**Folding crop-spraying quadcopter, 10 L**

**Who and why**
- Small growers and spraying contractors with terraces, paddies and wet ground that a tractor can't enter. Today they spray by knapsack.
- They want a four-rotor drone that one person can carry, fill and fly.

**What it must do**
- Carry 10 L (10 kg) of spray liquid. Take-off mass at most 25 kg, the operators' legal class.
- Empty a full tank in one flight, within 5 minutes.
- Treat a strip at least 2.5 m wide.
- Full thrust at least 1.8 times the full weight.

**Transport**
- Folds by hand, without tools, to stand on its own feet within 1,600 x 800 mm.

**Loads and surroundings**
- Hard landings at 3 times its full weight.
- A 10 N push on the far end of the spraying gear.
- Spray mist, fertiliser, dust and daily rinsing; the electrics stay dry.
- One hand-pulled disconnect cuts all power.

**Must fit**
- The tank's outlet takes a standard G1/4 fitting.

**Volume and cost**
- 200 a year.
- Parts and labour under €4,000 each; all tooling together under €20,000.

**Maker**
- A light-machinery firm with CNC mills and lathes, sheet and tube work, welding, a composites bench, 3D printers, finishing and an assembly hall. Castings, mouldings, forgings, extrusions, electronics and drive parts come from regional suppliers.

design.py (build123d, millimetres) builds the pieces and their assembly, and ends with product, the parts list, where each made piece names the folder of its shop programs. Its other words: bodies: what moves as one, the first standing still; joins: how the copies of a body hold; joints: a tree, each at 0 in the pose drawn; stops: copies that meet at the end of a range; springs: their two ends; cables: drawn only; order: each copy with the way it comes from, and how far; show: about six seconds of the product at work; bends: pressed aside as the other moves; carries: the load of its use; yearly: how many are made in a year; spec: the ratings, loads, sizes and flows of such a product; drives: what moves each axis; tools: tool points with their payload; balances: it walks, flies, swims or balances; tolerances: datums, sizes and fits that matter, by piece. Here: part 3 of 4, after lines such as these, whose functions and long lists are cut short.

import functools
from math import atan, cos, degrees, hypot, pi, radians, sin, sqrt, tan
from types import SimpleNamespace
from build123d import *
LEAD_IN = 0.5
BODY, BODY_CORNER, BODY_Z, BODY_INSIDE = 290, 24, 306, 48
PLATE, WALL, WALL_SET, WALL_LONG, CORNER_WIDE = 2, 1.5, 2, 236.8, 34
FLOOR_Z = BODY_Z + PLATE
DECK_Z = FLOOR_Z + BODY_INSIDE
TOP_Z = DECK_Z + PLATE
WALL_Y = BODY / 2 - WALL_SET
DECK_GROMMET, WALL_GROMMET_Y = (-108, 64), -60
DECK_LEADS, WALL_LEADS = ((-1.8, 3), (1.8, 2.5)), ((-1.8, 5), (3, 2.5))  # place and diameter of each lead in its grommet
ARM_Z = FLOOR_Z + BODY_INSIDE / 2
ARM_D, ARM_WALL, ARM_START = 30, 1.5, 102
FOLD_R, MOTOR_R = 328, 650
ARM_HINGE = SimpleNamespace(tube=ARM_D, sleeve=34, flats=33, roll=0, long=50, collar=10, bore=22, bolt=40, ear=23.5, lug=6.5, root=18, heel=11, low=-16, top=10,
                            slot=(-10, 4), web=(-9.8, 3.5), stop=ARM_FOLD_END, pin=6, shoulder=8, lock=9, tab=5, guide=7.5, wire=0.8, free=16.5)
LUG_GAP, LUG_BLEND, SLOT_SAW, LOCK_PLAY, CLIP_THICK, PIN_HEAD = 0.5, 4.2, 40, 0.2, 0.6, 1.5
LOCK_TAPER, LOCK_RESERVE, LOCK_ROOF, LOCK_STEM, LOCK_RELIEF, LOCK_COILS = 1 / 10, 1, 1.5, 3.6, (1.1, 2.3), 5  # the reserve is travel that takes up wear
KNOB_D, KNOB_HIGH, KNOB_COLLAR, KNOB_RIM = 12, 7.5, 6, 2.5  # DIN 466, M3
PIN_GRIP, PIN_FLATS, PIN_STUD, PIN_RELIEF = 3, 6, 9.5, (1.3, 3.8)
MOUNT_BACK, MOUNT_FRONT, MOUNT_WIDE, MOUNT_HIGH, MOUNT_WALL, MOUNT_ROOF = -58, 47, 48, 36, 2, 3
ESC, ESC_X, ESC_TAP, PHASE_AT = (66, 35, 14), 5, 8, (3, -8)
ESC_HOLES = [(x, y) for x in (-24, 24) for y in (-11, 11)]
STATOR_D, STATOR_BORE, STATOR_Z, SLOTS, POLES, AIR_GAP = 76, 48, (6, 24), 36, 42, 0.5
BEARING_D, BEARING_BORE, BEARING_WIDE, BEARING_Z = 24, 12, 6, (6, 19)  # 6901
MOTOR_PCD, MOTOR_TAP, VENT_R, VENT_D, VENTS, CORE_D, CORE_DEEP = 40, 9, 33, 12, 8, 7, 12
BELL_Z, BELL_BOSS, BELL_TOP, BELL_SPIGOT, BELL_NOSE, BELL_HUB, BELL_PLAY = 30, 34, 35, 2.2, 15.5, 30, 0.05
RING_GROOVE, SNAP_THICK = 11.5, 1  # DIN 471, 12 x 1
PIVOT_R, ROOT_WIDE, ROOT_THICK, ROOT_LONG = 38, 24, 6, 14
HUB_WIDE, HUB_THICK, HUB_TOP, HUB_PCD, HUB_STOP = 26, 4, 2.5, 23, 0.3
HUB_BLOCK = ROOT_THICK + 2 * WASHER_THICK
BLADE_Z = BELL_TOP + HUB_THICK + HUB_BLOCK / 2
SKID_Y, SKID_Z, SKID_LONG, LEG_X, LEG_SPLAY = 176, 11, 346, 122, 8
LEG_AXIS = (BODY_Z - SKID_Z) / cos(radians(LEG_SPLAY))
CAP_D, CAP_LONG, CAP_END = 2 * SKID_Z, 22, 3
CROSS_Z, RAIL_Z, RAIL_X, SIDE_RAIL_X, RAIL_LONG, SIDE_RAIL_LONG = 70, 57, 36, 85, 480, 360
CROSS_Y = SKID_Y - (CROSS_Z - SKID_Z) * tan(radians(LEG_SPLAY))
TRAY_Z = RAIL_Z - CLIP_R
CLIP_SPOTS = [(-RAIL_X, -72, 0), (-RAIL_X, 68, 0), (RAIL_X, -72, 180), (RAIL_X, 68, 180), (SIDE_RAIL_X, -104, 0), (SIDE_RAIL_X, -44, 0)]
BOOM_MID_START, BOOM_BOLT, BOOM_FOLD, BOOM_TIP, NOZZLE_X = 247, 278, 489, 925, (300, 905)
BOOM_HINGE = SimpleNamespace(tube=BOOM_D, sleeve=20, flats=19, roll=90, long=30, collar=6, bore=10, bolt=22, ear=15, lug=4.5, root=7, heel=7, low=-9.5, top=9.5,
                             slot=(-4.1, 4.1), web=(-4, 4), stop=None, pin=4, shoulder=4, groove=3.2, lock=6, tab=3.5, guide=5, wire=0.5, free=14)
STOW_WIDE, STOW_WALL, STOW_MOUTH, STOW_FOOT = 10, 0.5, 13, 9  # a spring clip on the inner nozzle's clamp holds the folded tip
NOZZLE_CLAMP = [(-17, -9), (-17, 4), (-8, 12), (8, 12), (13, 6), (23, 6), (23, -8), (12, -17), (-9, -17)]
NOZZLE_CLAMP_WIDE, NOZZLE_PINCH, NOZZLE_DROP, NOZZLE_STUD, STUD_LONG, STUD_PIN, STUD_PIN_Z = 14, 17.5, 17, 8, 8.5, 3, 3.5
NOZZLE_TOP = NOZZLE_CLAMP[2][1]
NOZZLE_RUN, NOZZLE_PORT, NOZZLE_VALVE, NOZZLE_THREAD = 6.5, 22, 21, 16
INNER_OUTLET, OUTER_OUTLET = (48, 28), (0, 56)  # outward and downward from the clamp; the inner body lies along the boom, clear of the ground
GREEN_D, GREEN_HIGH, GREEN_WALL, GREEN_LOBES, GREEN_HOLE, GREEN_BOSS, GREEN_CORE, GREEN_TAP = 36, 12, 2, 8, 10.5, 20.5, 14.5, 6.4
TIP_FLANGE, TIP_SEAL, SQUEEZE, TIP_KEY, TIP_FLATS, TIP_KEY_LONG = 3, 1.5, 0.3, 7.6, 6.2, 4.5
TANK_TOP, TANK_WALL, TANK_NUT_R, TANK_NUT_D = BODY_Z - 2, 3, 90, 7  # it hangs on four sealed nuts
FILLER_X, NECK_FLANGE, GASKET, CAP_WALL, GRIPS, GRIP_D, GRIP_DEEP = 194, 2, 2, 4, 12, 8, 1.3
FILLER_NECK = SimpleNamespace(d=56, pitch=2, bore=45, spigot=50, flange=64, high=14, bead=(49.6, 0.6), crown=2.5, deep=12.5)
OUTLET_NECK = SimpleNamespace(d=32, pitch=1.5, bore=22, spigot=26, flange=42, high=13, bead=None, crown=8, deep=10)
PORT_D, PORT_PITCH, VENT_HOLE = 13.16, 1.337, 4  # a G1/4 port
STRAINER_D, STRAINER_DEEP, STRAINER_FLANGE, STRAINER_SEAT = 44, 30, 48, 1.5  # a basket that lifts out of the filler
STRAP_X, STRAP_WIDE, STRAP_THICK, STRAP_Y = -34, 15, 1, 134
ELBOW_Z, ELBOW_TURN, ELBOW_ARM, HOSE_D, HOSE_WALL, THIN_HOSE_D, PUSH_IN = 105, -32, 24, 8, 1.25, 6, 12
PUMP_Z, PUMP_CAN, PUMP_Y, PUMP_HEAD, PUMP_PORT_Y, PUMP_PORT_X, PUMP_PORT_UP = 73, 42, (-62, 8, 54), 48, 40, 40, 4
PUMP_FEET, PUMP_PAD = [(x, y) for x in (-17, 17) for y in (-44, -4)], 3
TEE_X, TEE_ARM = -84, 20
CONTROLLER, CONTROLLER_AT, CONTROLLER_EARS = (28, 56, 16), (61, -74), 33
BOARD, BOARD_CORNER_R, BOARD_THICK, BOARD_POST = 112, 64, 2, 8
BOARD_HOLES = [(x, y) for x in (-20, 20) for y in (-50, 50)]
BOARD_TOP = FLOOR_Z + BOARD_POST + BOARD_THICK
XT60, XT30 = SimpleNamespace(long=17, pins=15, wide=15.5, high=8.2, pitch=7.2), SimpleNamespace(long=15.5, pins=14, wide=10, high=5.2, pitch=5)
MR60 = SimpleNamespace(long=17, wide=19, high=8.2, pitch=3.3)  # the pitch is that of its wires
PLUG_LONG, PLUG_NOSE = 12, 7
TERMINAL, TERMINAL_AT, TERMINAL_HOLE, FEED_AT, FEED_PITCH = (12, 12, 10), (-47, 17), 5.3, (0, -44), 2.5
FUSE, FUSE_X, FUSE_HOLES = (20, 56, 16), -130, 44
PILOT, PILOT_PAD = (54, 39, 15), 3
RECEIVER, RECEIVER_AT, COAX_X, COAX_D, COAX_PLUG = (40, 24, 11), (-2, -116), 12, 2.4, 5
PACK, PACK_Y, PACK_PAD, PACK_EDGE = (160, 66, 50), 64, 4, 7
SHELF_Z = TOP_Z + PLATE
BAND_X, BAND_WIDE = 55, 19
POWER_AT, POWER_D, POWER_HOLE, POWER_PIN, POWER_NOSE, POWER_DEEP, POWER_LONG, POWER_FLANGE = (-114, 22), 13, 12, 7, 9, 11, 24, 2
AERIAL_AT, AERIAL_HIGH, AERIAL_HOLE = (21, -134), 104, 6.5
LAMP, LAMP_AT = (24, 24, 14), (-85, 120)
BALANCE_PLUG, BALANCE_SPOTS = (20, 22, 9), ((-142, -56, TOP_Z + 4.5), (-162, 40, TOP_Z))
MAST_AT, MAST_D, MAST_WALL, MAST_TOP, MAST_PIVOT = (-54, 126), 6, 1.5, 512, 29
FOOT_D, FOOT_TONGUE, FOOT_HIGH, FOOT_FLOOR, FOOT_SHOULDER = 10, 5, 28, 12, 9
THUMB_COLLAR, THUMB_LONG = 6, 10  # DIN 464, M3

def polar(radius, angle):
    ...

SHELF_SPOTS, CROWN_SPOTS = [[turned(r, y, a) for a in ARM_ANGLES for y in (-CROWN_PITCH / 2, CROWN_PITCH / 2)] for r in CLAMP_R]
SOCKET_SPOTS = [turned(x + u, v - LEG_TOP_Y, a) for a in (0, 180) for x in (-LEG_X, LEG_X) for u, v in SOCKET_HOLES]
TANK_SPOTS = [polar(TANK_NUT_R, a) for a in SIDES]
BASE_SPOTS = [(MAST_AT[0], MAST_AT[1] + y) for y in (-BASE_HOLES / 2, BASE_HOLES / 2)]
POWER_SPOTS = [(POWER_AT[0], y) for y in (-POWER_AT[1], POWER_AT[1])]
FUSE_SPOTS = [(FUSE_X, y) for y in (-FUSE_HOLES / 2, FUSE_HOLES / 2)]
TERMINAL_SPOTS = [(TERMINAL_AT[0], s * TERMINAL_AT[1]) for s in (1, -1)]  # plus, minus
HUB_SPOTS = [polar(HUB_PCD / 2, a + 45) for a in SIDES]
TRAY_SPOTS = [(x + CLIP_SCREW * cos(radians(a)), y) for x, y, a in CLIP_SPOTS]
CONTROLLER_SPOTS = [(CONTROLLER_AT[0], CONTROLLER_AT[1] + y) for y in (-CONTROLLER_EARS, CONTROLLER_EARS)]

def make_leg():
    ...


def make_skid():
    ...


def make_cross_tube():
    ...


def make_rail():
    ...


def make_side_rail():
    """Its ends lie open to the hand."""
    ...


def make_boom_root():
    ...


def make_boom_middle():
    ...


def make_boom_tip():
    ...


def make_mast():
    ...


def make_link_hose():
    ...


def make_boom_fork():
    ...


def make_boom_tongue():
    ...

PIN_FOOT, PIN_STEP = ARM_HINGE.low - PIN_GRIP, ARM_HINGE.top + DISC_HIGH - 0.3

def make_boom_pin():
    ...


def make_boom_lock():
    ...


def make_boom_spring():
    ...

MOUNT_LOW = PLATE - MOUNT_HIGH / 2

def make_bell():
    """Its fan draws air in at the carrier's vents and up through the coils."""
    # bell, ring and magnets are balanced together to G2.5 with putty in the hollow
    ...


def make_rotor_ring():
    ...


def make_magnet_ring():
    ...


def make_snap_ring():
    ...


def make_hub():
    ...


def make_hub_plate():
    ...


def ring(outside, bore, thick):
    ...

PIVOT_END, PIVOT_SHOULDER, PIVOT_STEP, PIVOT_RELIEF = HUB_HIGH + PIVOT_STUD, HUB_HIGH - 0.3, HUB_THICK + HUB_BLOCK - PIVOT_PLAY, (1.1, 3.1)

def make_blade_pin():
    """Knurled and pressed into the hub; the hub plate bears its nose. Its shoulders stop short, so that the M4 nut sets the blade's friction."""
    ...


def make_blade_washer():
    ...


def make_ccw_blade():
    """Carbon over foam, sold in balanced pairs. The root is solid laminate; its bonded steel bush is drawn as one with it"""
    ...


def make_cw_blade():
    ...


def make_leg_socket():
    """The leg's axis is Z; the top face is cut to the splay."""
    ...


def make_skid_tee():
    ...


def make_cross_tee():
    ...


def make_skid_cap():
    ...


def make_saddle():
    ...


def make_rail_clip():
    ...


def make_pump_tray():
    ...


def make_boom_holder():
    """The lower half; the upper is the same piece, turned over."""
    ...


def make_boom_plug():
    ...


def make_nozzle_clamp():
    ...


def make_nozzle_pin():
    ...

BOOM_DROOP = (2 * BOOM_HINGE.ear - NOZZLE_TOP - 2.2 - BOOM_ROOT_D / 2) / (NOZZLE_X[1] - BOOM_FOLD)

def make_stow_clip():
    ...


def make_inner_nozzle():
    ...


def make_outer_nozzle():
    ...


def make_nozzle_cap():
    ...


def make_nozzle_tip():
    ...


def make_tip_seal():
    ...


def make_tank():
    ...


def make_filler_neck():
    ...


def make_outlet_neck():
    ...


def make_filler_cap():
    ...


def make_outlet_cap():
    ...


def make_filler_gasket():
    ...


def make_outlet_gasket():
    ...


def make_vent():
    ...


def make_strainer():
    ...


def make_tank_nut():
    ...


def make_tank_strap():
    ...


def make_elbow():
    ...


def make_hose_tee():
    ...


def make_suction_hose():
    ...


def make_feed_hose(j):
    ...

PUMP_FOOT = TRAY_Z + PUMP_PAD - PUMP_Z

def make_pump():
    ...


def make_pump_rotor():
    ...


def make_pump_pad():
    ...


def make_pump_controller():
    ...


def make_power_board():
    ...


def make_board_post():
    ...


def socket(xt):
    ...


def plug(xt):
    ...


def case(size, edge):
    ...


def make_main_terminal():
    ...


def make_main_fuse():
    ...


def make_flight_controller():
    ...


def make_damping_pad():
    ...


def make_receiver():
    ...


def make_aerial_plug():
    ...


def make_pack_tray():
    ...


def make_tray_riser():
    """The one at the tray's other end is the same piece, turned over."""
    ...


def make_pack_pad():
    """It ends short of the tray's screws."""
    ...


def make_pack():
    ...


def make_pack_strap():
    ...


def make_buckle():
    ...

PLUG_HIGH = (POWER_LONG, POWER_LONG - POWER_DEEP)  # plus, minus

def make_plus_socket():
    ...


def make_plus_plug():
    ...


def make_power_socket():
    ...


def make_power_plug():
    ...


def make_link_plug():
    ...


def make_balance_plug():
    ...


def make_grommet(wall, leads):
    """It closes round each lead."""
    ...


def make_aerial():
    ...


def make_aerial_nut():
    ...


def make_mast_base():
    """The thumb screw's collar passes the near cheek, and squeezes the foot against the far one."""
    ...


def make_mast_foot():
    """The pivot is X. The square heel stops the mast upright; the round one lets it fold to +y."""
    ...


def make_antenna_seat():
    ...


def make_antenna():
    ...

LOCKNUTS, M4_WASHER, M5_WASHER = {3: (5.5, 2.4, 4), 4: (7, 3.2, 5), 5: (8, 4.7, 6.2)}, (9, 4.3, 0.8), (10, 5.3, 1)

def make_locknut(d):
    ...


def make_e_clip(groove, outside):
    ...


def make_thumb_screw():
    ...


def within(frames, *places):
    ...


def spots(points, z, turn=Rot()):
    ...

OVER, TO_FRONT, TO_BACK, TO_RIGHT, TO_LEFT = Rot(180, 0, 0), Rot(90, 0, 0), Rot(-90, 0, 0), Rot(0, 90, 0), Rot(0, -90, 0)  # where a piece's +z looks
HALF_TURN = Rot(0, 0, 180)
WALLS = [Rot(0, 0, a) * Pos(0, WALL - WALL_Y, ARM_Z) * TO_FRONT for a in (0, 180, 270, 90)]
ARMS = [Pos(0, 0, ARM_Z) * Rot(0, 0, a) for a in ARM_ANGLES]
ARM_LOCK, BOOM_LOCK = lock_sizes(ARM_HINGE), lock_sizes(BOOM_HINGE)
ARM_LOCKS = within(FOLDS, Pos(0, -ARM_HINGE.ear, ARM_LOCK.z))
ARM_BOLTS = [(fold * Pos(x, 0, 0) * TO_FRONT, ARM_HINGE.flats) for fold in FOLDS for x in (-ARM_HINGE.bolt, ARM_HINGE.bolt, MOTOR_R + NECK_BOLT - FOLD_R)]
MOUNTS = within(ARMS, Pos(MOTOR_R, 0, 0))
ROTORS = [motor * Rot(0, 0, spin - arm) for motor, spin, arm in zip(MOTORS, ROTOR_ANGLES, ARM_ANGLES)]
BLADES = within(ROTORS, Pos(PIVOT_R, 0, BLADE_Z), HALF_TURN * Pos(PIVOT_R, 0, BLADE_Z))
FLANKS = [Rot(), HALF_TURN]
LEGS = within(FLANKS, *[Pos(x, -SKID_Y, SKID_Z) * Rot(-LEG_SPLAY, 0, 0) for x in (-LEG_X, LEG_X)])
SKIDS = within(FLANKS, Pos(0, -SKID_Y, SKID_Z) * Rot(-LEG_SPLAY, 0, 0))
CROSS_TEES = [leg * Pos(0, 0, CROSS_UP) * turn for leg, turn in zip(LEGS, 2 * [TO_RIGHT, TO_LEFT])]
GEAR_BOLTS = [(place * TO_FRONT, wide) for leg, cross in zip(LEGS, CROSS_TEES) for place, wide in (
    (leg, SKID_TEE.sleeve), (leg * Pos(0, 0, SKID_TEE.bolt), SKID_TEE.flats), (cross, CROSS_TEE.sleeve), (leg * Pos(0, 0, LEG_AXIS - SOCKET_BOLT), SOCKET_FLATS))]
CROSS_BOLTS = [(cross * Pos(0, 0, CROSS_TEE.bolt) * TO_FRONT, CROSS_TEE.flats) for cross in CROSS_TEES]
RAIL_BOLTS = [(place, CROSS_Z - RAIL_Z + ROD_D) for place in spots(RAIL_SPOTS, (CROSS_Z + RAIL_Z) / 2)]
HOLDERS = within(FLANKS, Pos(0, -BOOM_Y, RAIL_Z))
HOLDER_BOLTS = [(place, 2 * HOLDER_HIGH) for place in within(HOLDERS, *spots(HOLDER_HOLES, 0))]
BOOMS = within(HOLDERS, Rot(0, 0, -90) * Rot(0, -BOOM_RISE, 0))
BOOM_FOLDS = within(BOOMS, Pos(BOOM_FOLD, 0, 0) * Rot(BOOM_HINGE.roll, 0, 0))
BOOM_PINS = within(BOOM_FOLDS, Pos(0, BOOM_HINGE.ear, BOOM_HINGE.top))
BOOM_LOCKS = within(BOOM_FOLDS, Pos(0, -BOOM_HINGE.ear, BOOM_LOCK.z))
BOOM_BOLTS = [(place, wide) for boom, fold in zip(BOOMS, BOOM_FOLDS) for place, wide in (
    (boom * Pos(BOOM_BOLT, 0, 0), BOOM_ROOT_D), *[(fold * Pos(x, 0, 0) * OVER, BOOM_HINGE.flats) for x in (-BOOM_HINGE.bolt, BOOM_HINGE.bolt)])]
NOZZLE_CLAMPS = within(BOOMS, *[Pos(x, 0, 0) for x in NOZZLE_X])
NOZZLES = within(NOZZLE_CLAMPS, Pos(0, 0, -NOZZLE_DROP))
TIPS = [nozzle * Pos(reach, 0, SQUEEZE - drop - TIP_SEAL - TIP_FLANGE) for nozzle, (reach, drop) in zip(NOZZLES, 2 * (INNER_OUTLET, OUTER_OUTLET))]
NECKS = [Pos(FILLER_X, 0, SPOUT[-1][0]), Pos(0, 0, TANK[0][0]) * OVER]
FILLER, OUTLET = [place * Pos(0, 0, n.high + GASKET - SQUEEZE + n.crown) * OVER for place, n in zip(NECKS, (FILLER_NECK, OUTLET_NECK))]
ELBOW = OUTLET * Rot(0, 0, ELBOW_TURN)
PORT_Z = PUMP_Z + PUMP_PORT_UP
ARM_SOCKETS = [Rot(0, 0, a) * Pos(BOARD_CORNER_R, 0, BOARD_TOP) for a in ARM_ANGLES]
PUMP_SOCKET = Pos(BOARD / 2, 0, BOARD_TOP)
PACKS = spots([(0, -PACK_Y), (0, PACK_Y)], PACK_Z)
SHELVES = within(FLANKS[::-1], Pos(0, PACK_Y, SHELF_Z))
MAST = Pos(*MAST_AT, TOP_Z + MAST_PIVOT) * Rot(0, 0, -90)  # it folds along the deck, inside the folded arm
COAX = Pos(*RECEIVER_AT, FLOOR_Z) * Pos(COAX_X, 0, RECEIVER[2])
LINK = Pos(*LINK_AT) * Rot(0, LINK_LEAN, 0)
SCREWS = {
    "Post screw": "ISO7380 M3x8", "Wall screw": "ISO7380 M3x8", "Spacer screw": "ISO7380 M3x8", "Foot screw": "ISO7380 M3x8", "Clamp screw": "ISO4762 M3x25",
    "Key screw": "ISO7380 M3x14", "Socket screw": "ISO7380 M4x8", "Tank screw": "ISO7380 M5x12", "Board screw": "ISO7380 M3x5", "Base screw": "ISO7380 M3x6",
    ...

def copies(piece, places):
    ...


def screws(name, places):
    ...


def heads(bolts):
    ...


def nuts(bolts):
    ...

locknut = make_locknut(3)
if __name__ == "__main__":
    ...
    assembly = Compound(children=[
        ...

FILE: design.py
        *copies(make_snap_ring(), within(ROTORS, Pos(0, 0, BEARING_Z[0] - SNAP_THICK))),  # Snap ring
        *copies(make_bell(), ROTORS),  # Bell
        *copies(make_rotor_ring(), ROTORS),  # Rotor ring
        *copies(make_magnet_ring(), ROTORS),  # Magnet ring

        *copies(make_hub(), within(ROTORS, Pos(0, 0, BELL_TOP))),  # Hub
        *copies(make_hub_plate(), within(ROTORS, Pos(0, 0, BLADE_Z + HUB_BLOCK / 2))),  # Hub plate
        *screws("Hub screw", within(ROTORS, *spots(HUB_SPOTS, BLADE_Z + HUB_BLOCK / 2 + HUB_TOP))),  # Hub screw
        *copies(make_ccw_blade(), BLADES[0:2] + BLADES[4:6]),  # CCW blade
        *copies(make_cw_blade(), BLADES[2:4] + BLADES[6:8]),  # CW blade
        *copies(make_blade_pin(), within(BLADES, Pos(0, 0, BELL_TOP - BLADE_Z))),  # Blade pin
        *copies(make_blade_washer(), within(BLADES, Pos(0, 0, -HUB_BLOCK / 2), Pos(0, 0, ROOT_THICK / 2))),  # Blade washer
        *copies(ring(*M4_WASHER), within(BLADES, Pos(0, 0, HUB_BLOCK / 2 + HUB_TOP))),  # Nut washer
        *copies(make_locknut(4), within(BLADES, Pos(0, 0, HUB_BLOCK / 2 + HUB_TOP + M4_WASHER[2]))),  # Blade nut

        *copies(make_leg_socket(), within(LEGS, Pos(0, 0, LEG_AXIS))),  # Leg socket
        *screws("Socket screw", spots(SOCKET_SPOTS, FLOOR_Z)),  # Socket screw
        *copies(make_leg(), within(LEGS, TO_LEFT)),  # Leg
        *copies(make_skid(), SKIDS),  # Skid
        *copies(make_skid_tee(), LEGS),  # Skid tee
        *copies(make_skid_cap(), within(SKIDS, *[turn * Pos(0, 0, SKID_LONG / 2 + CAP_END - CAP_LONG) for turn in (TO_LEFT, TO_RIGHT)])),  # Skid cap
        *copies(make_cross_tee(), CROSS_TEES),  # Cross tee
        *copies(make_cross_tube(), within(FLANKS, Pos(0, -CROSS_Y, CROSS_Z))),  # Cross tube
        *screws("Gear bolt", heads(GEAR_BOLTS)),  # Gear bolt
        *copies(locknut, nuts(GEAR_BOLTS)),  # Gear nut
        *screws("Cross bolt", heads(CROSS_BOLTS)),  # Cross bolt
        *copies(locknut, nuts(CROSS_BOLTS)),  # Cross nut
        *copies(make_rail(), spots([(-RAIL_X, 0), (RAIL_X, 0)], RAIL_Z, Rot(0, 0, 90))),  # Rail
        Pos(SIDE_RAIL_X, 0, RAIL_Z) * Rot(0, 0, 90) * make_side_rail(),  # Side rail-1
        *copies(make_saddle(), [place for place, _ in RAIL_BOLTS]),  # Saddle
        *screws("Rail bolt", heads(RAIL_BOLTS)),  # Rail bolt
        *copies(locknut, nuts(RAIL_BOLTS)),  # Rail nut
        *copies(make_rail_clip(), [Pos(x, y, RAIL_Z) * Rot(0, 0, a) for x, y, a in CLIP_SPOTS]),  # Rail clip
        *screws("Clip screw", spots(TRAY_SPOTS, TRAY_Z - PLATE, OVER)),  # Clip screw
        Pos(0, 0, TRAY_Z - PLATE) * make_pump_tray(),  # Pump tray-1

        Pos(0, 0, PUMP_Z) * make_pump(),  # Pump-1
        Pos(0, 0, PUMP_Z) * make_pump_rotor(),  # Pump rotor-1
        *copies(make_pump_pad(), spots(PUMP_FEET, TRAY_Z)),  # Pump pad
        *screws("Pump screw", spots(PUMP_FEET, TRAY_Z - PLATE, OVER)),  # Pump screw
        Pos(*CONTROLLER_AT, TRAY_Z) * make_pump_controller(),  # Pump controller-1
        *screws("Controller screw", spots(CONTROLLER_SPOTS, TRAY_Z - PLATE, OVER)),  # Controller screw
        Pos(0, PUMP_PORT_Y, PORT_Z) * make_link_hose(),  # Link hose-1
        Pos(TEE_X, PUMP_PORT_Y, PORT_Z) * make_hose_tee(),  # Hose tee-1
        Pos() * make_suction_hose(),  # Suction hose-1
        Pos() * make_feed_hose(0),  # Near hose-1
        Pos() * make_feed_hose(1),  # Far hose-1

        Pos() * make_tank(),  # Tank-1
        *copies(make_tank_nut(), spots(TANK_SPOTS, TANK_TOP)),  # Tank nut
        *screws("Tank screw", spots(TANK_SPOTS, FLOOR_Z)),  # Tank screw
        Pos() * make_tank_strap(),  # Tank strap-1
        NECKS[0] * make_filler_neck(),  # Filler neck-1
        NECKS[1] * make_outlet_neck(),  # Outlet neck-1
        NECKS[0] * Pos(0, 0, FILLER_NECK.high - STRAINER_SEAT) * make_strainer(),  # Strainer-1
        FILLER * make_filler_cap(),  # Filler cap-1
        FILLER * Pos(0, 0, FILLER_NECK.crown) * make_filler_gasket(),  # Filler gasket-1
        FILLER * make_vent(),  # Vent-1
        OUTLET * make_outlet_cap(),  # Outlet cap-1
        OUTLET * Pos(0, 0, OUTLET_NECK.crown) * make_outlet_gasket(),  # Outlet gasket-1
        ELBOW * make_elbow(),  # Elbow-1

        *copies(make_boom_holder(), within(HOLDERS, Rot(), OVER)),  # Boom holder
        *screws("Holder bolt", heads(HOLDER_BOLTS)),  # Holder bolt
        *copies(locknut, nuts(HOLDER_BOLTS)),  # Holder nut
        *copies(make_boom_root(), BOOMS),  # Boom root
        *copies(make_boom_middle(), BOOMS),  # Boom middle
        *copies(make_boom_tip(), BOOMS),  # Boom tip
        *copies(make_boom_plug(), within(BOOMS, Pos(BOOM_TIP, 0, 0) * TO_RIGHT)),  # Boom plug
        *copies(make_boom_fork(), BOOM_FOLDS),  # Boom fork
        *copies(make_boom_tongue(), BOOM_FOLDS),  # Boom tongue
        *copies(make_boom_pin(), BOOM_PINS),  # Boom pin
        *copies(make_e_clip(BOOM_HINGE.groove, 7), within(BOOM_PINS, Pos(0, 0, -BOOM_HINGE.flats - 0.15 - CLIP_THICK) * Rot(0, 0, -90))),  # Boom clip
        *copies(make_boom_lock(), BOOM_LOCKS),  # Boom lock
        *copies(make_boom_spring(), within(BOOM_LOCKS, Pos(0, 0, BOOM_HINGE.guide))),  # Boom spring
        *screws("Boom bolt", heads(BOOM_BOLTS)),  # Boom bolt
        *copies(locknut, nuts(BOOM_BOLTS)),  # Boom nut
        *copies(make_nozzle_clamp(), NOZZLE_CLAMPS),  # Nozzle clamp
        *screws("Nozzle screw", within(NOZZLE_CLAMPS, Pos(0, NOZZLE_PINCH, NOZZLE_CLAMP[5][1]))),  # Nozzle screw
        *screws("Nozzle key", within(BOOMS, Pos(NOZZLE_X[0], 0, NOZZLE_TOP + STOW_WALL), Pos(NOZZLE_X[1], 0, NOZZLE_TOP))),  # Nozzle key
        *copies(make_stow_clip(), within(NOZZLE_CLAMPS[0::2], Pos(0, 0, NOZZLE_TOP))),  # Stow clip
        *copies(make_nozzle_pin(), within(NOZZLES, Pos(-NOZZLE_CLAMP_WIDE / 2, 0, STUD_PIN_Z) * TO_RIGHT)),  # Nozzle pin
        *copies(make_inner_nozzle(), NOZZLES[0::2]),  # Inner nozzle
        *copies(make_outer_nozzle(), NOZZLES[1::2]),  # Outer nozzle
        *copies(make_nozzle_tip(), TIPS),  # Nozzle tip
        *copies(make_tip_seal(), within(TIPS, Pos(0, 0, TIP_FLANGE))),  # Tip seal

        *copies(make_nozzle_cap(), within(TIPS, Pos(0, 0, -GREEN_WALL))),  # Nozzle cap

        Pos(0, 0, FLOOR_Z + BOARD_POST) * make_power_board(),  # Power board-1
        *copies(make_board_post(), spots(BOARD_HOLES, FLOOR_Z)),  # Board post
        *screws("Board screw", spots(BOARD_HOLES, BODY_Z, OVER) + spots(BOARD_HOLES, BOARD_TOP)),  # Board screw
        *copies(socket(XT60), ARM_SOCKETS),  # Arm socket
        *copies(plug(XT60), ARM_SOCKETS),  # Arm plug
        PUMP_SOCKET * socket(XT30),  # Pump socket-1
        PUMP_SOCKET * plug(XT30),  # Pump plug-1
        *copies(make_main_terminal(), spots(TERMINAL_SPOTS, BOARD_TOP)),  # Main terminal
        Pos(FUSE_X, 0, FLOOR_Z) * make_main_fuse(),  # Main fuse-1
        *screws("Fuse screw", spots(FUSE_SPOTS, BODY_Z, OVER)),  # Fuse screw
        Pos(0, 0, BOARD_TOP) * make_damping_pad(),  # Damping pad-1
        Pos(0, 0, BOARD_TOP + PILOT_PAD) * make_flight_controller(),  # Flight controller-1
        Pos(*RECEIVER_AT, FLOOR_Z) * make_receiver(),  # Receiver-1
        COAX * make_aerial_plug(),  # Aerial plug-1
        Pos(*AERIAL_AT, TOP_Z) * make_aerial(),  # Aerial-1
        Pos(*AERIAL_AT, DECK_Z) * OVER * make_aerial_nut(),  # Aerial nut-1
        Pos(*LAMP_AT, TOP_Z) * case(LAMP, 3),  # Status lamp-1
        Pos(*DECK_GROMMET, DECK_Z) * make_grommet(PLATE, DECK_LEADS),  # Deck grommet-1
        WALLS[3] * Pos(WALL_GROMMET_Y, 0, 0) * make_grommet(WALL, WALL_LEADS),  # Wall grommet-1
        Pos(*POWER_SPOTS[0], TOP_Z) * make_plus_socket(),  # Plus socket-1
        Pos(*POWER_SPOTS[1], TOP_Z) * make_power_socket(),  # Power socket-1
        Pos(*POWER_SPOTS[0], TOP_Z + POWER_FLANGE) * make_plus_plug(),  # Plus plug-1
        Pos(*POWER_SPOTS[1], TOP_Z + POWER_FLANGE) * make_power_plug(),  # Power plug-1
        LINK * make_link_plug(),  # Link plug-1
        *copies(make_balance_plug(), [Pos(*at) for at in BALANCE_SPOTS]),  # Balance plug
        *copies(make_tray_riser(), within(SHELVES, Pos(0, 0, -PLATE), Rot(0, 180, 0))),  # Tray riser
        *copies(make_pack_tray(), SHELVES),  # Pack tray
        *screws("Tray screw", spots(SHELF_SPOTS, SHELF_Z + WALL)),  # Tray screw
        *copies(make_pack_pad(), within(PACKS, Pos(0, 0, -PACK_PAD))),  # Pack pad
        *copies(make_pack(), PACKS),  # Pack
        *copies(make_pack_strap(), within(PACKS, *[Pos(x, 0, -PACK_PAD - WALL) for x in (-BAND_X, BAND_X)])),  # Pack strap
        *copies(make_buckle(), [PACKS[0] * Pos(x, -PACK[1] / 2 - STRAP_THICK, PACK[2] - 12) for x in (-BAND_X, BAND_X)]
                + [PACKS[1] * HALF_TURN * Pos(x, -PACK[1] / 2 - STRAP_THICK, PACK[2] - 12) for x in (BAND_X, -BAND_X)]),  # Buckle

        MAST * HALF_TURN * Pos(0, 0, -MAST_PIVOT) * make_mast_base(),  # Mast base-1
        *screws("Base screw", spots(BASE_SPOTS, DECK_Z, OVER)),  # Base screw
        MAST * make_mast_foot(),  # Mast foot-1
        MAST * TO_LEFT * Pos(0, 0, FOOT_TONGUE / 2) * make_thumb_screw(),  # Thumb screw-1
        MAST * TO_LEFT * make_mast(),  # Mast-1
        Pos(*MAST_AT, MAST_TOP) * make_antenna_seat(),  # Antenna seat-1
        Pos(*MAST_AT, MAST_TOP) * make_antenna(),  # Antenna-1
    ])


# ---------------------------------------------------------------- the product

def at(place, x=0, y=0, z=0):
    return [round(v, 3) for v in (place * Pos(x, y, z)).position]


def way(place, x, y, z):
    return [round(v, 5) for v in (place * Pos(x, y, z)).position - place.position]


def of(piece, unit=0, each=1):
    """The copies of a piece in one unit (an arm, a leg), which has so many of them."""
    return [f"{piece}-{unit * each + k + 1}" for k in range(each)]


def one(piece, number=0):
    return f"{piece}-{number + 1}"


def put(names, source=None, travel=40):
    step = {"put": [names] if isinstance(names, str) else names}
    return step if source is None else {**step, "from": source, "travel": travel}


def group(name, *steps):
    return {"group": name, "steps": list(steps)}


def bolted(kind, bolts, numbers):
    """A cross bolt from one side, then its nut from the other."""
    return [put(one(f"{kind} {piece}", k), way(bolts[k][0], 0, 0, side), travel) for k in numbers for piece, side, travel in (("bolt", 1, 42), ("nut", -1, 10))]


def thread(d, pitch, start, end, male=False):
    return {"male": male, "d": d, "pitch": pitch, "from": list(start), "to": list(end)}


ABOVE, BELOW, ALUMINIUM, STAINLESS, BLACK = [0, 0, 1], [0, 0, -1], "aluminium 6061-T6", "stainless steel 303", "#26272c anodised aluminium"
FOUR, TWO = range(4), range(2)
BLADE_NAMES = [one(("CCW blade", "CW blade")[k // 2 % 2], k // 4 * 2 + k % 2) for k in range(8)]
BOOM_FOLD_END = round(180 + degrees(atan(BOOM_DROOP)), 1)
BLADE_END = round(90 + degrees(atan(HUB_STOP / (HUB_WIDE / 2))), 1)
FILLER_OFF = 360 * 6
LOCKS = [(kind, k, place, h) for kind, places, h in (("Arm", ARM_LOCKS, ARM_HINGE), ("Boom", BOOM_LOCKS, BOOM_HINGE)) for k, place in enumerate(places)]

MADE = {
    **{name: (ALUMINIUM, BLACK) for name in (
        "Lower plate", "Deck", "Side wall", "Cable wall", "Corner wall", "Corner post", "Lower clamp", "Upper clamp", "Inner arm", "Outer arm", "Motor mount",
        "Mount cover", "Stator carrier", "Bearing lid", "Bell", "Leg socket", "Leg", "Skid", "Skid tee", "Cross tee", "Cross tube", "Rail", "Side rail", "Saddle",
        "Rail clip", "Pump tray", "Boom holder", "Boom root", "Boom middle", "Boom tip", "Boom fork", "Boom tongue", "Nozzle clamp", "Mast base",
        "Antenna seat", "Arm fork", "Arm tongue", "Pack tray", "Tray riser")},
    **{name: ("aluminium 7075-T6", BLACK) for name in ("Hub", "Hub plate", "Mast", "Mast foot")},
    **{name: (STAINLESS, "stainless steel") for name in ("Arm pin", "Boom pin", "Rotor shaft", "Blade pin", "Arm lock", "Boom lock", "Race spacer")},
    **{name: ("stainless steel 304", "stainless steel") for name in ("Arm spring", "Boom spring")},
    **{name: ("acetal (POM)", "black plastic") for name in ("Blade washer", "Friction washer")},
    **{name: ("acetal (POM)", "#f4f4f0 plastic") for name in ("Filler cap", "Outlet cap")},
    **{name: ("HDPE", "#eceef2 plastic") for name in ("Tank", "Filler neck", "Outlet neck")},
    **{name: ("rubber EPDM", "black rubber") for name in ("Filler gasket", "Outlet gasket", "Tip seal")},
    **{name: ("foam", "black foam") for name in ("Pack pad", "Damping pad")},
    "Spacer": (ALUMINIUM, "#c8cacf anodised aluminium"), "Rotor ring": ("mild steel S235", "#202124 paint"),
    "Skid cap": ("rubber EPDM", "#b9bdc4 rubber"), "Pump pad": ("rubber NR", "black rubber"), "Link hose": ("TPU", "#d8d6d2 plastic"),
    "Nozzle cap": ("acetal (POM)", "#12a077 plastic"), "Power board": ("FR4", "black")}
THREADS = {
    **{f"{name} neck": [thread(n.d, n.pitch, (0, 0, n.high), (0, 0, NECK_FLANGE + 2 * n.pitch), True)] for name, n in (("Filler", FILLER_NECK), ("Outlet", OUTLET_NECK))},
    **{f"{name} cap": [thread(n.d, n.pitch, (0, 0, n.crown + n.deep), (0, 0, n.crown + 2 * n.pitch))] for name, n in (("Filler", FILLER_NECK), ("Outlet", OUTLET_NECK))},
    **{f"{name} lock": [thread(3, 0.5, (0, 0, lock.knob + KNOB_HIGH - LEAD_IN), (0, 0, lock.knob + LOCK_RELIEF[0]), True)] for name, lock in (("Arm", ARM_LOCK), ("Boom", BOOM_LOCK))},
    **{name: [thread(NOZZLE_THREAD, 1.5, (reach, 0, 12 - drop), (reach, 0, -drop), True)] for name, (reach, drop) in (("Inner nozzle", INNER_OUTLET), ("Outer nozzle", OUTER_OUTLET))},
    "Lock knob": [thread(3, 0.5, (0, 0, 0), (0, 0, KNOB_HIGH))], "Arm pin": [thread(5, 0.8, (0, 0, PIN_STEP + PIN_STUD), (0, 0, PIN_STEP + PIN_RELIEF[0]), True)],
    "Motor controller": [thread(3, 0.5, (x, y, 0), (x, y, ESC_TAP)) for x, y in ESC_HOLES],
    "Tank nut": [thread(5, 0.8, (0, 0, 2), (0, 0, -12))], "Elbow": [thread(PORT_D, PORT_PITCH, (0, 0, 0), (0, 0, 7), True)],
    "Pump": [thread(3, 0.5, (x, y, PUMP_FOOT), (x, y, PUMP_FOOT + 6)) for x, y in PUMP_FEET],
    "Pump controller": [thread(3, 0.5, (0, y, 0), (0, y, 4)) for y in (-CONTROLLER_EARS, CONTROLLER_EARS)],
    "Board post": [thread(3, 0.5, (0, 0, 0), (0, 0, BOARD_POST))],
    "Main fuse": [thread(3, 0.5, (0, y, 0), (0, y, 8)) for _, y in FUSE_SPOTS],
    "Blade pin": [thread(4, 0.7, (0, 0, PIVOT_END), (0, 0, PIVOT_SHOULDER + PIVOT_RELIEF[0]), True)],
    "Aerial": [thread(6.35, 0.706, (0, 0, 0), (0, 0, -9), True)], "Aerial nut": [thread(6.35, 0.706, (0, 0, 0), (0, 0, 2))],
    "Thumb screw": [thread(3, 0.5, (0, 0, 0), (0, 0, -THUMB_LONG), True)]}
PUMP_NAME = "diaphragm pump 12 V 60 W, 5 L/min, 5 bar, with its motor and valves"
MOTOR_NAME = "frameless outrunner motor 76 x 18, 36 slots and 42 poles, 120 rpm/V, 44.4 V 2200 W"
STRAP_NAME = "battery strap 19 mm, hook and loop, with buckle"
BOUGHT = {
    "Stator": (MOTOR_NAME, "copper", "copper", 320), "Magnet ring": (MOTOR_NAME, "steel", "nickel", 58),
    "Snap ring": ("circlip DIN 471 12 x 1", "spring steel", "blackened steel", 0.5),
    "Motor controller": ("brushless motor controller 12S 80 A, potted, with aluminium base and MR60 socket", "aluminium", "black paint", 85),
    "Phase plug": ("MR60 three-pole plug 60 A", "PA6", "yellow plastic", 5),
    **{f"{hand} blade": (f"folding propeller blade 28 x 9.2 inch {hand}, carbon, bushed root, from a balanced pair", "carbon fibre", "#767b8e plastic", 38) for hand in ("CCW", "CW")},
    "Disc spring": ("disc spring DIN 2093 A 12.5, 1 mm free, 600 N at 0.8 mm", "stainless spring steel 301", "stainless steel", 0.5),
    "Lock knob": ("knurled nut DIN 466 M3", "stainless steel", "blackened steel", 3),
    "Stow clip": ("spring tool clip 16 mm", "stainless spring steel 301", "blackened steel", 2.5), "Nozzle pin": ("spring pin ISO 8752 3 x 14", "stainless steel", "stainless steel", 0.5),
    "Pump": (PUMP_NAME, "PA6", "#1c1d22 plastic", 270), "Pump rotor": (PUMP_NAME, "stainless steel", "steel", 110),
    "Pump controller": ("pump controller with voltage reducer, 60 V at most to 12 V 8 A", "aluminium", "#34363d paint", 45),
    "Hose tee": ("push-in tee 8 mm", "acetal", "#2c3f86 plastic", 12), "Elbow": ("push-in elbow G1/4 to 8 mm, with seal", "acetal", "#2c3f86 plastic", 18),
    "Tank nut": ("closed-end sealed rivet nut M5", "stainless steel", "stainless steel", 4),
    "Tank strap": ("webbing strap 15 mm, hook and loop", "fabric", "black fabric", 12), "Pack strap": (STRAP_NAME, "fabric", "black fabric", 5),
    "Buckle": (STRAP_NAME, "stainless steel", "stainless steel", 2),
    "Vent": ("snap-in breather valve 4 mm", "silicone", "#cfcfc8 rubber", 0.2), "Strainer": ("basket strainer 44 mm, 50 mesh", "PP", "white plastic", 6),
    "Inner nozzle": ("nozzle body with anti-drip valve, 8 mm in, 6 mm through", "acetal", "#1c1d22 plastic", 26),
    "Outer nozzle": ("nozzle body with anti-drip valve, 6 mm in", "acetal", "#1c1d22 plastic", 24),
    "Nozzle tip": ("flat-fan spray tip 110-015", "acetal", "#12a077 plastic", 1),
    **{f"{name} hose": (f"polyurethane hose 8 x 5.5, {long} long", "TPU", "#dcd8d4 plastic", round(long * 0.032)) for name, long in (("Suction", 295), ("Near", 530), ("Far", 450))},
    "Boom plug": ("ribbed tube plug 16 x 1", "LDPE", "black plastic", 1), "Wire bush": ("rubber cable bush 12 x 9 x 6", "rubber", "black rubber", 0.5),
    "Board post": ("hexagon standoff M3 x 8", "stainless steel", "stainless steel", 1.2),
    "Arm socket": ("XT60PW board socket 60 A", "PA6", "yellow plastic", 4), "Arm plug": ("XT60 plug 60 A", "PA6", "yellow plastic", 4),
    "Pump socket": ("XT30PW board socket 15 A", "PA6", "yellow plastic", 1.5), "Pump plug": ("XT30 plug 15 A", "PA6", "yellow plastic", 1.5),
    "Main terminal": ("solder-in screw lug for 8 AWG, 120 A and 250 A peak", "brass", "brass", 10),
    "Main fuse": ("MIDI fuse 200 A 58 V in a holder with lid", "PA6", "black plastic", 38),
    "Flight controller": ("flight controller 5 V 2.5 W with gyroscopes, accelerometers and barometer", "aluminium", "aluminium", 50),
    "Receiver": ("radio receiver 5 V 0.5 W", "ABS", "black plastic", 14), "Aerial": ("whip aerial 2.4 GHz with SMA bulkhead", "TPE", "black plastic", 12),
    "Aerial nut": ("SMA nut 1/4-36", "brass", "brass", 0.5), "Status lamp": ("status lamp module 5 V 0.5 W", "ABS", "#2a2d33 plastic", 12),
    "Antenna": ("satellite receiver with compass 5 V 0.3 W", "ABS", "white plastic", 30),
    "Deck seal": ("closed-cell EPDM foam tape 3 x 1.5, self-adhesive", "foam", "black foam", 1),
    "Deck grommet": ("rubber sealing grommet 12 x 2, two leads", "rubber", "black rubber", 0.7),
    "Wall grommet": ("rubber sealing grommet 12 x 1.5, two leads", "rubber", "black rubber", 0.6), "Aerial plug": ("MMCX plug", "brass", "brass", 0.5),
    "Plus socket": ("sealed snap-in bullet socket 7 mm, 150 A, shrouded female, plus", "PA6", "#b3202c plastic", 7),
    "Plus plug": ("bullet plug 7 mm, 150 A, shrouded male, plus", "PA6", "#b3202c plastic", 7),
    "Power socket": ("sealed snap-in bullet socket 7 mm, 150 A, shrouded male, minus", "PA6", "black plastic", 7),
    "Power plug": ("bullet plug 7 mm, 150 A, shrouded female, minus", "PA6", "black plastic", 7),
    # each pack has a plus and a minus plug; the two that don't go to the deck make the series link, drawn as one
    "Link plug": ("anti-spark isolator plug and socket, 150 A", "PA6", "#d8303a plastic", 22), "Balance plug": ("balance plug 7-pole with shield", "PA6", "white plastic", 3),
    "Pack": ("lithium polymer battery 6S 22.2 V 8 Ah 25C with protection and thermistor", "PVC", "#e2364e plastic", 1160),
    "Thumb screw": ("knurled thumb screw DIN 464 M3x10", "stainless steel", "blackened steel", 4)}
STANDARD = {**SCREWS, **{f"{kind} nut": "ISO10511 M3" for kind in ("Spacer", "Arm", "Gear", "Cross", "Rail", "Holder", "Boom")},
            "Blade nut": "ISO10511 M4", "Nut washer": "ISO7089 M4", "Pin nut": "ISO7040 M5", "Pin washer": "ISO7089 M5", "Boom clip": "DIN6799 3.2",
            "Inner race": "BEARING 6901", "Outer race": "BEARING 6901"}
PIECES = {**{name: {"folder": name.lower().replace(" ", "_"), "material": material, "finish": finish} for name, (material, finish) in MADE.items()},
          **{name: {"bought": unit, "material": material, "finish": finish, "grams": grams} for name, (unit, material, finish, grams) in BOUGHT.items()},
          **{name: {"bought": unit, "finish": "stainless steel"} for name, unit in STANDARD.items()}}
for name, listed in THREADS.items():
    PIECES[name]["threads"] = listed
for name in ("Snap ring", "Boom plug", "Stow clip", "Disc spring", "Suction hose", "Near hose", "Far hose"):
    PIECES[name]["flexible"] = True
PIECES["Tank nut"]["set"] = True


def arm_body(i):
    return [*of("Arm bolt", i, 3)[1:], *of("Arm nut", i, 3)[1:], *of("Cover screw", i, 4), *of("Motor screw", i, 4), *of("Outer race", i, 2), *of("Lid screw", i, 3),
            *of("Sink screw", i, 4), one("Phase plug", i),
            *[one(piece, i) for piece in ("Outer arm", "Arm tongue", "Motor mount", "Pinch screw", "Mount cover", "Motor controller", "Stator carrier", "Stator", "Bearing lid", "Wire bush")]]


def lock_body(kind, k):
    return [one(f"{kind} lock", k), one("Lock knob", k + len(ARMS) * (kind == "Boom"))]


def rotor_body(i):
    return [*[one(piece, i) for piece in ("Bell", "Rotor shaft", "Snap ring", "Rotor ring", "Magnet ring", "Hub", "Hub plate", "Race spacer")],
            *of("Inner race", i, 2), *of("Hub screw", i, 4), *of("Blade pin", i, 2), *of("Blade washer", i, 4), *of("Nut washer", i, 2), *of("Blade nut", i, 2)]


def boom_body(j):
    return [*[one(piece, j) for piece in ("Boom tip", "Boom tongue", "Boom plug", "Outer nozzle")], one("Boom bolt", 3 * j + 2), one("Boom nut", 3 * j + 2),
            *[one(piece, 2 * j + 1) for piece in ("Nozzle clamp", "Nozzle screw", "Nozzle key", "Nozzle pin", "Nozzle tip", "Tip seal", "Nozzle cap")]]


def arm_joins(i):
    pairs = [("Inner arm", "Arm fork", "glue"), ("Outer arm", "Arm tongue", "glue"), ("Outer arm", "Motor mount", "clamp"), ("Phase plug", "Motor controller", "press"),
             ("Stator", "Stator carrier", "press"), ("Rotor shaft", "Bell", "press"), ("Rotor ring", "Bell", "glue"), ("Magnet ring", "Rotor ring", "glue"),
             ("Snap ring", "Rotor shaft", "snap"), ("Arm plug", "Arm socket", "press"), ("Wire bush", "Motor mount", "press")]
    return [*[[one(a, i), one(b, i), how] for a, b, how in pairs], [one("Arm socket", i), "Power board-1", "solder"],
            *[[pin, one("Hub", i), "press"] for pin in of("Blade pin", i, 2)],
            *[[one("Inner arm", i), one(half, i), "clamp"] for half in ("Lower clamp", "Upper clamp")],
            # the outer races slide in, and retaining compound keeps them from creeping
            *[[race, one("Stator carrier", i), "glue"] for race in of("Outer race", i, 2)], *[[race, one("Rotor shaft", i), "press"] for race in of("Inner race", i, 2)]]


def boom_joins(j):
    pairs = [("Boom middle", "Boom root", "glue"), ("Boom middle", "Boom fork", "glue"), ("Boom tip", "Boom tongue", "glue"), ("Boom clip", "Boom pin", "snap"),
             ("Boom plug", "Boom tip", "press")]
    return [*[[one(a, j), one(b, j), how] for a, b, how in pairs],
            *[[clamp, one(length, j), "clamp"] for clamp, length in zip(of("Nozzle clamp", j, 2), ("Boom middle", "Boom tip"))],
            # the holder's halves also clamp the boom's root, which their middle bolt pins
            *[[half, length, "clamp"] for half in of("Boom holder", j, 2) for length in ("Rail-1", "Rail-2")],
            *[[cap, one("Skid", j), "press"] for cap in of("Skid cap", j, 2)],
            *[[pin, clamp, "press"] for pin, clamp in zip(of("Nozzle pin", j, 2), of("Nozzle clamp", j, 2))], [one("Pack pad", j), one("Pack tray", j), "glue"],
            [one("Main terminal", j), "Power board-1", "solder"], *[[strap, one("Pack", j), "tie"] for strap in of("Pack strap", j, 2)]]


def lock_steps(kind, k, place):
    """The knob is set in threadlocker."""
    (plunger, knob), down = lock_body(kind, k), way(place, 0, 0, -1)
    return [put(one(f"{kind} spring", k), down), put(plunger, down), put(knob, way(place, 0, 0, 1), 10)]


def past_lock(name, source, lock, stroke):
    """A tongue goes into its fork while the lock is pulled."""
    return {**put(name, source), "aside": {copy: stroke for copy in lock}}


def arm_steps(i):
    """Each bearing is pressed on by its inner ring. The tubes are bonded in a jig that holds the motor's seat square to the hinge's pin."""
    out, back = way(ARMS[i], 1, 0, 0), way(ARMS[i], -1, 0, 0)
    races = list(zip(of("Outer race", i, 2), of("Inner race", i, 2)))
    return [
        group(f"bell {i + 1}", put(one("Bell", i)), put(one("Rotor shaft", i), ABOVE), put(one("Rotor ring", i), BELOW), put(one("Magnet ring", i), BELOW),
              put(list(races[1]), BELOW), put(one("Race spacer", i), BELOW)),
        group(f"motor {i + 1}", put(one("Stator carrier", i)), put(one("Stator", i), ABOVE), put(f"@bell {i + 1}", ABOVE), put(list(races[0]), BELOW),
              put(one("Snap ring", i), BELOW), put(one("Bearing lid", i), BELOW), put(of("Lid screw", i, 3), BELOW)),
        group(f"cover {i + 1}", put(one("Mount cover", i)), put(one("Motor controller", i), ABOVE), put(of("Sink screw", i, 4), BELOW), put(one("Phase plug", i), back, 10)),
        group(f"outer arm {i + 1}", put(one("Motor mount", i)), put(one("Outer arm", i), back, 50), put(one("Arm tongue", i), back, 50),
              *bolted("Arm", ARM_BOLTS, (3 * i + 1, 3 * i + 2)), put(one("Pinch screw", i), way(ARMS[i], 0, -1, 0)), put(f"@motor {i + 1}", ABOVE),
              put([*of("Motor screw", i, 4), one("Wire bush", i)], BELOW, 50), put(f"@cover {i + 1}", BELOW), put(of("Cover screw", i, 4), BELOW)),
        group(f"inner arm {i + 1}", put(one("Inner arm", i)), put(one("Arm fork", i), out, 50), *bolted("Arm", ARM_BOLTS, [3 * i]), *lock_steps("Arm", i, ARM_LOCKS[i])),
        put(f"@inner arm {i + 1}", out, 110), put(one("Key screw", i), BELOW),
        past_lock(f"@outer arm {i + 1}", out, lock_body("Arm", i), way(ARM_LOCKS[i], 0, 0, ARM_LOCK.stroke)),
        put(one("Friction washer", i), way(ARMS[i], 0, 1, 0), 20), put(one("Arm pin", i), BELOW, 45),
        *[put(one(piece, i), ABOVE, 15) for piece in ("Disc spring", "Pin washer", "Pin nut")]]


def gear_steps(j):
    up = way(SKIDS[j], 0, 0, 1)
    ends = [way(SKIDS[j], side, 0, 0) for side in (-1, 1)]
    legs = (2 * j, 2 * j + 1)
    return [group(f"side frame {j + 1}", put(one("Cross tube", j)), *[put(one("Cross tee", k), end) for k, end in zip(legs, ends)], *bolted("Cross", CROSS_BOLTS, legs),
                  put(of("Leg", j, 2), up, 80), *bolted("Gear", GEAR_BOLTS, [4 * k + 2 for k in legs])),
            put(f"@side frame {j + 1}", way(SKIDS[j], 0, 0, -1)), *bolted("Gear", GEAR_BOLTS, [4 * k + 3 for k in legs])]


def skid_steps(j):
    ends = list(zip((2 * j, 2 * j + 1), [way(SKIDS[j], side, 0, 0) for side in (-1, 1)]))
    return [group(f"skid {j + 1}", put(one("Skid", j)), *[put(one("Skid tee", k), end, 80) for k, end in ends], *bolted("Gear", GEAR_BOLTS, [4 * k for k, _ in ends]),
                  *[put(one("Skid cap", k), end) for k, end in ends]),
            put(f"@skid {j + 1}", way(SKIDS[j], 0, 0, -1)), *bolted("Gear", GEAR_BOLTS, [4 * k + 1 for k, _ in ends])]


def nozzle_steps(k, kind):
    up, down = way(NOZZLES[k], 0, 0, 1), way(NOZZLES[k], 0, 0, -1)
    return [put(one("Nozzle screw", k), up), put(one(kind, k // 2), down), put(one("Nozzle pin", k), way(NOZZLES[k], 1, 0, 0), 16),
            put(one("Tip seal", k), down), put(one("Nozzle tip", k), down), put(one("Nozzle cap", k), down)]


def boom_steps(j):
    out, back, up = way(BOOMS[j], 1, 0, 0), way(BOOMS[j], -1, 0, 0), way(BOOMS[j], 0, 0, 1)
    return [
        group(f"boom tip {j + 1}", put(one("Boom tip", j)), put(one("Boom tongue", j), back), *bolted("Boom", BOOM_BOLTS, [3 * j + 2]),
              put(one("Nozzle clamp", 2 * j + 1), out), put(one("Nozzle key", 2 * j + 1), up), put(one("Boom plug", j), out), *nozzle_steps(2 * j + 1, "Outer nozzle")),
        group(f"boom {j + 1}", put(one("Boom root", j)), put(one("Boom middle", j), out, 50), put(one("Nozzle clamp", 2 * j), out, 200), put(one("Boom fork", j), out),
              *bolted("Boom", BOOM_BOLTS, (3 * j, 3 * j + 1)), put(one("Stow clip", j), up), put(one("Nozzle key", 2 * j), up), *nozzle_steps(2 * j, "Inner nozzle"),
              *lock_steps("Boom", j, BOOM_LOCKS[j]), past_lock(f"@boom tip {j + 1}", out, lock_body("Boom", j), way(BOOM_LOCKS[j], 0, 0, BOOM_LOCK.stroke)),
              put(one("Boom pin", j), way(BOOM_PINS[j], 0, 0, 1)), put(one("Boom clip", j), up, 12)),
        put(one("Boom holder", 2 * j), BELOW, 15), put(f"@boom {j + 1}", ABOVE), put(one("Boom holder", 2 * j + 1), ABOVE),
        put(of("Holder bolt", j, 5), ABOVE), put(of("Holder nut", j, 5), BELOW, 10)]


def propeller_steps(i):
    washers = of("Blade washer", i, 4)
    return [group(f"propeller {i + 1}", put(one("Hub", i)), put(of("Blade pin", i, 2), BELOW), put(washers[0::2], ABOVE), put(BLADE_NAMES[2 * i:2 * i + 2], ABOVE),
                  put(washers[1::2], ABOVE), put(one("Hub plate", i), ABOVE), put(of("Nut washer", i, 2), ABOVE), put(of("Blade nut", i, 2), ABOVE)),
            put(f"@propeller {i + 1}", ABOVE), put(of("Hub screw", i, 4), ABOVE)]


def rail_steps(k, rail):
    clips = of("Rail clip", k, 2)
    return [group(f"rail {k + 1}", put(rail), put(clips[0], [0, -1, 0], 220), put(clips[1], [0, 1, 0], 240)), put(f"@rail {k + 1}", ABOVE)]


ORDER = [
    put("Lower plate-1"), put(of("Lower clamp", 0, 4) + of("Corner post", 0, 8) + of("Spacer", 0, 4) + of("Board post", 0, 4) + ["Main fuse-1"], ABOVE),
    put(of("Foot screw", 0, 16) + of("Post screw", 0, 8) + of("Spacer nut", 0, 4) + of("Board screw", 0, 4) + of("Fuse screw", 0, 2), BELOW),
    put(of("Corner wall", 0, 4), ABOVE, 60), put(of("Side wall", 0, 3) + ["Cable wall-1"], ABOVE, 60),
    *[put(of("Wall screw", k, 2), way(WALLS[k], 0, 0, 1)) for k in FOUR], put("Wall grommet-1", [1, 0, 0]),
    put(of("Leg socket", 0, 4), BELOW), put(of("Socket screw", 0, 8), ABOVE, 60),
    *[step for i in FOUR for step in arm_steps(i)], put(of("Upper clamp", 0, 4), ABOVE), put(of("Clamp screw", 0, 16), ABOVE),
    *[step for j in TWO for step in gear_steps(j)],
    group("outlet", put("Outlet cap-1"), put("Outlet gasket-1", ABOVE), put("Elbow-1", BELOW)),
    group("filler", put("Filler cap-1"), put("Vent-1", ABOVE), put("Filler gasket-1", BELOW)),
    group("tank", put("Tank-1"), put(of("Tank nut", 0, 4) + ["Filler neck-1"], ABOVE), put("Outlet neck-1", BELOW), put("@outlet", BELOW),
          put("Strainer-1", ABOVE), put("@filler", ABOVE)),
    put("@tank", BELOW, 300), put(of("Tank screw", 0, 4), ABOVE, 60), {"put": ["Tank strap-1"], "in_place": "threaded"},
    group("pump set", put("Pump tray-1"), *[step for k, rail in enumerate(("Rail-1", "Rail-2", "Side rail-1")) for step in rail_steps(k, rail)],
          put(of("Clip screw", 0, 6), BELOW), put(of("Pump pad", 0, 4) + ["Pump controller-1"], ABOVE), put(["Pump-1", "Pump rotor-1"], ABOVE, 60),
          put(of("Pump screw", 0, 4) + of("Controller screw", 0, 2), BELOW), put("Link hose-1", [-1, 0, 0]), put("Hose tee-1", [-1, 0, 0])),
    put(of("Saddle", 0, 6), BELOW, 15), put("@pump set", BELOW, 90), put(of("Rail bolt", 0, 6), ABOVE), put(of("Rail nut", 0, 6), BELOW, 10),
    *[step for j in TWO for step in skid_steps(j)],
    group("board", put("Power board-1"), put(of("Arm socket", 0, 4) + of("Main terminal", 0, 2) + ["Pump socket-1", "Damping pad-1"], ABOVE), put("Flight controller-1", ABOVE)),
    put("@board", ABOVE, 60), put(of("Board screw", 1, 4) + ["Receiver-1"], ABOVE, 60),
    *[{"put": [one("Arm plug", i)], "path": [way(ARMS[i], PLUG_NOSE + 1, 0, 0), [0, 0, 60]]} for i in FOUR], put("Pump plug-1", [1, 0, 0], 10),
    put("Aerial plug-1", ABOVE),
    group("deck", put("Deck-1"), put(["Mast base-1", "Aerial-1", "Status lamp-1", "Deck grommet-1", "Plus socket-1", "Power socket-1"], ABOVE),
          put(of("Base screw", 0, 2) + ["Aerial nut-1", "Deck seal-1"], BELOW)),
    put("@deck", ABOVE), put(of("Deck screw", 0, 8) + of("Post screw", 1, 8) + of("Spacer screw", 0, 4), ABOVE),
    put(of("Tray riser", 0, 4), ABOVE), put(of("Pack tray", 0, 2), ABOVE), put(of("Tray screw", 0, 8), ABOVE), put(of("Pack pad", 0, 2), ABOVE),
    group("mast", put("Mast foot-1"), put("Mast-1", ABOVE), put("Antenna seat-1", ABOVE), put("Antenna-1", ABOVE)),
    put("@mast", ABOVE), put("Thumb screw-1", [0, 1, 0]),
    *[step for j in TWO for step in boom_steps(j)], {"put": ["Suction hose-1", "Near hose-1", "Far hose-1"], "in_place": "threaded"},
    *[step for i in FOUR for step in propeller_steps(i)],
    put(of("Pack", 0, 2), ABOVE, 60), {"put": of("Pack strap", 0, 4), "in_place": "threaded"},
    put(of("Buckle", 0, 2), [0, -1, 0], 10), put(of("Buckle", 1, 2), [0, 1, 0], 10),
    put(of("Balance plug", 0, 2) + ["Plus plug-1", "Power plug-1", "Link plug-1"], ABOVE)]


def cable(d, finish, *stations):
    """Stations are (body, point) or (body, point, direction); a free direction follows the neighbours."""
    through = []
    for k, (body, point, *given) in enumerate(stations):
        before, after = Vector(stations[max(k - 1, 0)][1]), Vector(stations[min(k + 1, len(stations) - 1)][1])
        ahead = Vector(given[0]) if given else sum(((b - a).normalized() for a, b in ((before, Vector(point)), (Vector(point), after)) if a != b), Vector())
        through.append([body, list(point), [round(v, 3) for v in ahead.normalized()]])
    return {"d": d, "finish": finish, "through": through}


def fixed(*stations):
    return [("frame", *station) if isinstance(station[0], (tuple, list)) else ("frame", station) for station in stations]


RED, DARK = "#c4262e rubber", "black rubber"
WEST, EAST, NEAR, FAR = (-1, 0, 0), (1, 0, 0), (0, -1, 0), (0, 1, 0)


def arm_cables(i):
    """The leads lie in two loose turns in each tube, which give 75 mm of slack; the fold draws 55."""
    # they share a braided sleeve
    arm, outer, out = ARMS[i], f"arm {i + 1}", way(ARMS[i], 1, 0, 0)
    end, plug_end, plug_z = MOTOR_R + ESC_X - ESC[0] / 2, BOARD_CORNER_R + PLUG_LONG, BOARD_TOP + XT60.high / 2 - ARM_Z
    r, quarter = 8.5, 17

    def turns(body, x, angle):
        coil = [(body, at(arm, x + 8 + k * quarter, *polar(r, angle + 90 * k)), way(arm, quarter, *polar(r * pi / 2, angle + 90 * k + 90))) for k in range(1, 8)]
        return [(body, at(arm, x, *polar(r, angle)), out), *coil, (body, at(arm, x + 16 + 8 * quarter, *polar(r, angle)), out)]

    def run(angle, *start):
        return [*[("frame", at(arm, *point), out) for point in start], *turns("frame", ARM_START + 18, angle), *turns(outer, FOLD_R + ARM_HINGE.long, angle),
                (outer, at(arm, end, *polar(r, angle)), out)]

    return [cable(4.5, RED, *run(-70, (plug_end, XT60.pitch / 2, plug_z))), cable(4.5, DARK, *run(-110, (plug_end, -XT60.pitch / 2, plug_z))),
            cable(2.5, "white rubber", *run(-38, (PILOT[1] / sqrt(2), 0, -3.2), (plug_end, 0, -3.2))), *[phase_wire(i, k) for k in (-1, 0, 1)]]


def phase_wire(i, k):
    """Its loop over the controller lets the cover hang 60 mm below the mount while it is plugged in"""
    mount, x, z = MOUNTS[i], ESC_X + PHASE_AT[0] - PLUG_LONG, MOUNT_LOW + ESC[2] + MR60.high / 2
    y, bend, (u, v) = PHASE_AT[1] - k * MR60.pitch, 9 + (k + 1) * MR60.pitch, polar(2.6, 140 - 120 * k)
    stations = [((x, y, z), WEST), ((x - 8, y, z), WEST), ((x - 8 - bend, y + bend, z), FAR), ((x - 8, y + 2 * bend, z), EAST), ((10, y + 2 * bend, z), EAST),
                ((VENT_R + u, v, MOUNT_HIGH / 2 - MOUNT_ROOF - 1), ABOVE), ((VENT_R + u, v, MOUNT_HIGH / 2 + STATOR_Z[0] - 2), ABOVE)]
    return cable(3, DARK, *[(f"arm {i + 1}", at(mount, *point), way(mount, *ahead)) for point, ahead in stations])


def pack_cables(j):
    s, end = 2 * j - 1, -PACK[0] / 2 - 1
    x, y = POWER_SPOTS[j]
    plug_at, top = BALANCE_SPOTS[j], TOP_Z + POWER_FLANGE + PLUG_HIGH[j]
    return [cable(6.3, (RED, DARK)[j], *fixed(((end, s * 76, 398), WEST), (-106, s * 62, 402), (x, s * 41, top + 20), ((x, y, top), BELOW))),
            cable(6.3, ("#7c1a26 rubber", RED)[j], *fixed(((end, s * 46, 373), WEST), (-128, s * 34, 368), (-166, s * 12, 348), (at(LINK, 0, s * 5, 0), way(LINK, 0, 0, -1)))),
            cable(3, (RED, DARK)[j], *fixed(((end, s * 60, 380), WEST), ((plug_at[0] + BALANCE_PLUG[0] / 2, plug_at[1], plug_at[2] + 2), WEST)))]


def main_leads():
    """From the deck's sockets to the board; the red one goes by way of the fuse. Their loops let the deck be lifted"""
    plus, minus = [((x, y, TOP_Z - 16), BELOW) for x, y in POWER_SPOTS]
    lugs = [((x - TERMINAL[0] / 2, y, BOARD_TOP + TERMINAL[2] / 2), EAST) for x, y in TERMINAL_SPOTS]
    fuse_in, fuse_out = [((FUSE_X, y, FLOOR_Z + FUSE[2] / 2), FAR) for y in (-FUSE[1] / 2, FUSE[1] / 2)]
    return [cable(6.3, RED, *fixed(plus, ((-99, -35, 320), (1, -1.5, -0.5)), ((-102, -59, 316), (-1, -1, 0)), ((-126, -58, 316), (-1, 1.3, 0)), fuse_in)),
            cable(6.3, RED, *fixed(fuse_out, ((-110, 50, 316), EAST), ((-89, 36, 318), (1, -2, 0.2)), lugs[0])),
            cable(6.3, DARK, *fixed(minus, ((-97, 13, 323), (2, -1, 0)), (-70, 2, 334), ((-50, 22, 344), FAR), ((-70, 42, 348), WEST), (-92, 20, 344), (-91, 2, 335),
                                    ((-70, -TERMINAL_AT[1], 323), EAST), lugs[1]))]

def thin_hose(j):
    """From the inner nozzle to the outer one. It passes beside the fold, where its 100 free millimetres make a loop that needs 72"""
    # it is pushed into both nozzles and tied to the tubes
    boom, out, z, tip = BOOMS[j], way(BOOMS[j], 1, 0, 0), -NOZZLE_DROP - NOZZLE_RUN, f"boom tip {j + 1}"
    inner = ((NOZZLE_X[0] + INNER_OUTLET[0] + NOZZLE_PORT, 0, z), (BOOM_FOLD - 50, 13, -8))
    outer = ((BOOM_FOLD + 50, 13, -8), (BOOM_FOLD + 110, 0, -12), (NOZZLE_X[1] - 90, 0, -12), (NOZZLE_X[1] - NOZZLE_PORT, 0, z))
    return cable(THIN_HOSE_D, "black plastic", *[(body, at(boom, *point), out) for body, run in (("frame", inner), (tip, outer)) for point in run])


def through_deck(k):
    """To the flight controller, by a loop that lets the deck be lifted"""
    x, y, z = DECK_GROMMET[0] + DECK_LEADS[k][0], DECK_GROMMET[1], 336 - 4 * k
    return fixed(((x, y, TOP_Z + 4), BELOW), ((x, y, DECK_Z - 4), BELOW), (x + 8, y - 18, z + 1), (-64, 32, z), ((-20, 58, z + 8), EAST), ((0, 45, z + 8), NEAR),
                 ((-20, 32, z + 6), WEST), ((-41, 18, z), NEAR), ((-PILOT[0] / 2, 4, z - 4), EAST))


def to_pump(start, dy, dx):
    y = WALL_GROMMET_Y + dy
    return fixed((start, EAST), (100, y + 32, start[2] + 4), ((WALL_Y - 6, y, ARM_Z), EAST), ((WALL_Y + 3, y, ARM_Z), EAST), ((166, y, 308), BELOW), (167, y - 4, 240), (138, y - 8, 180),
                 (92, y + 20, 112), (CONTROLLER_AT[0] + dx + 6, -20, 74), ((CONTROLLER_AT[0] + dx, CONTROLLER_AT[1] + CONTROLLER[1] / 2, TRAY_Z + 9), NEAR))
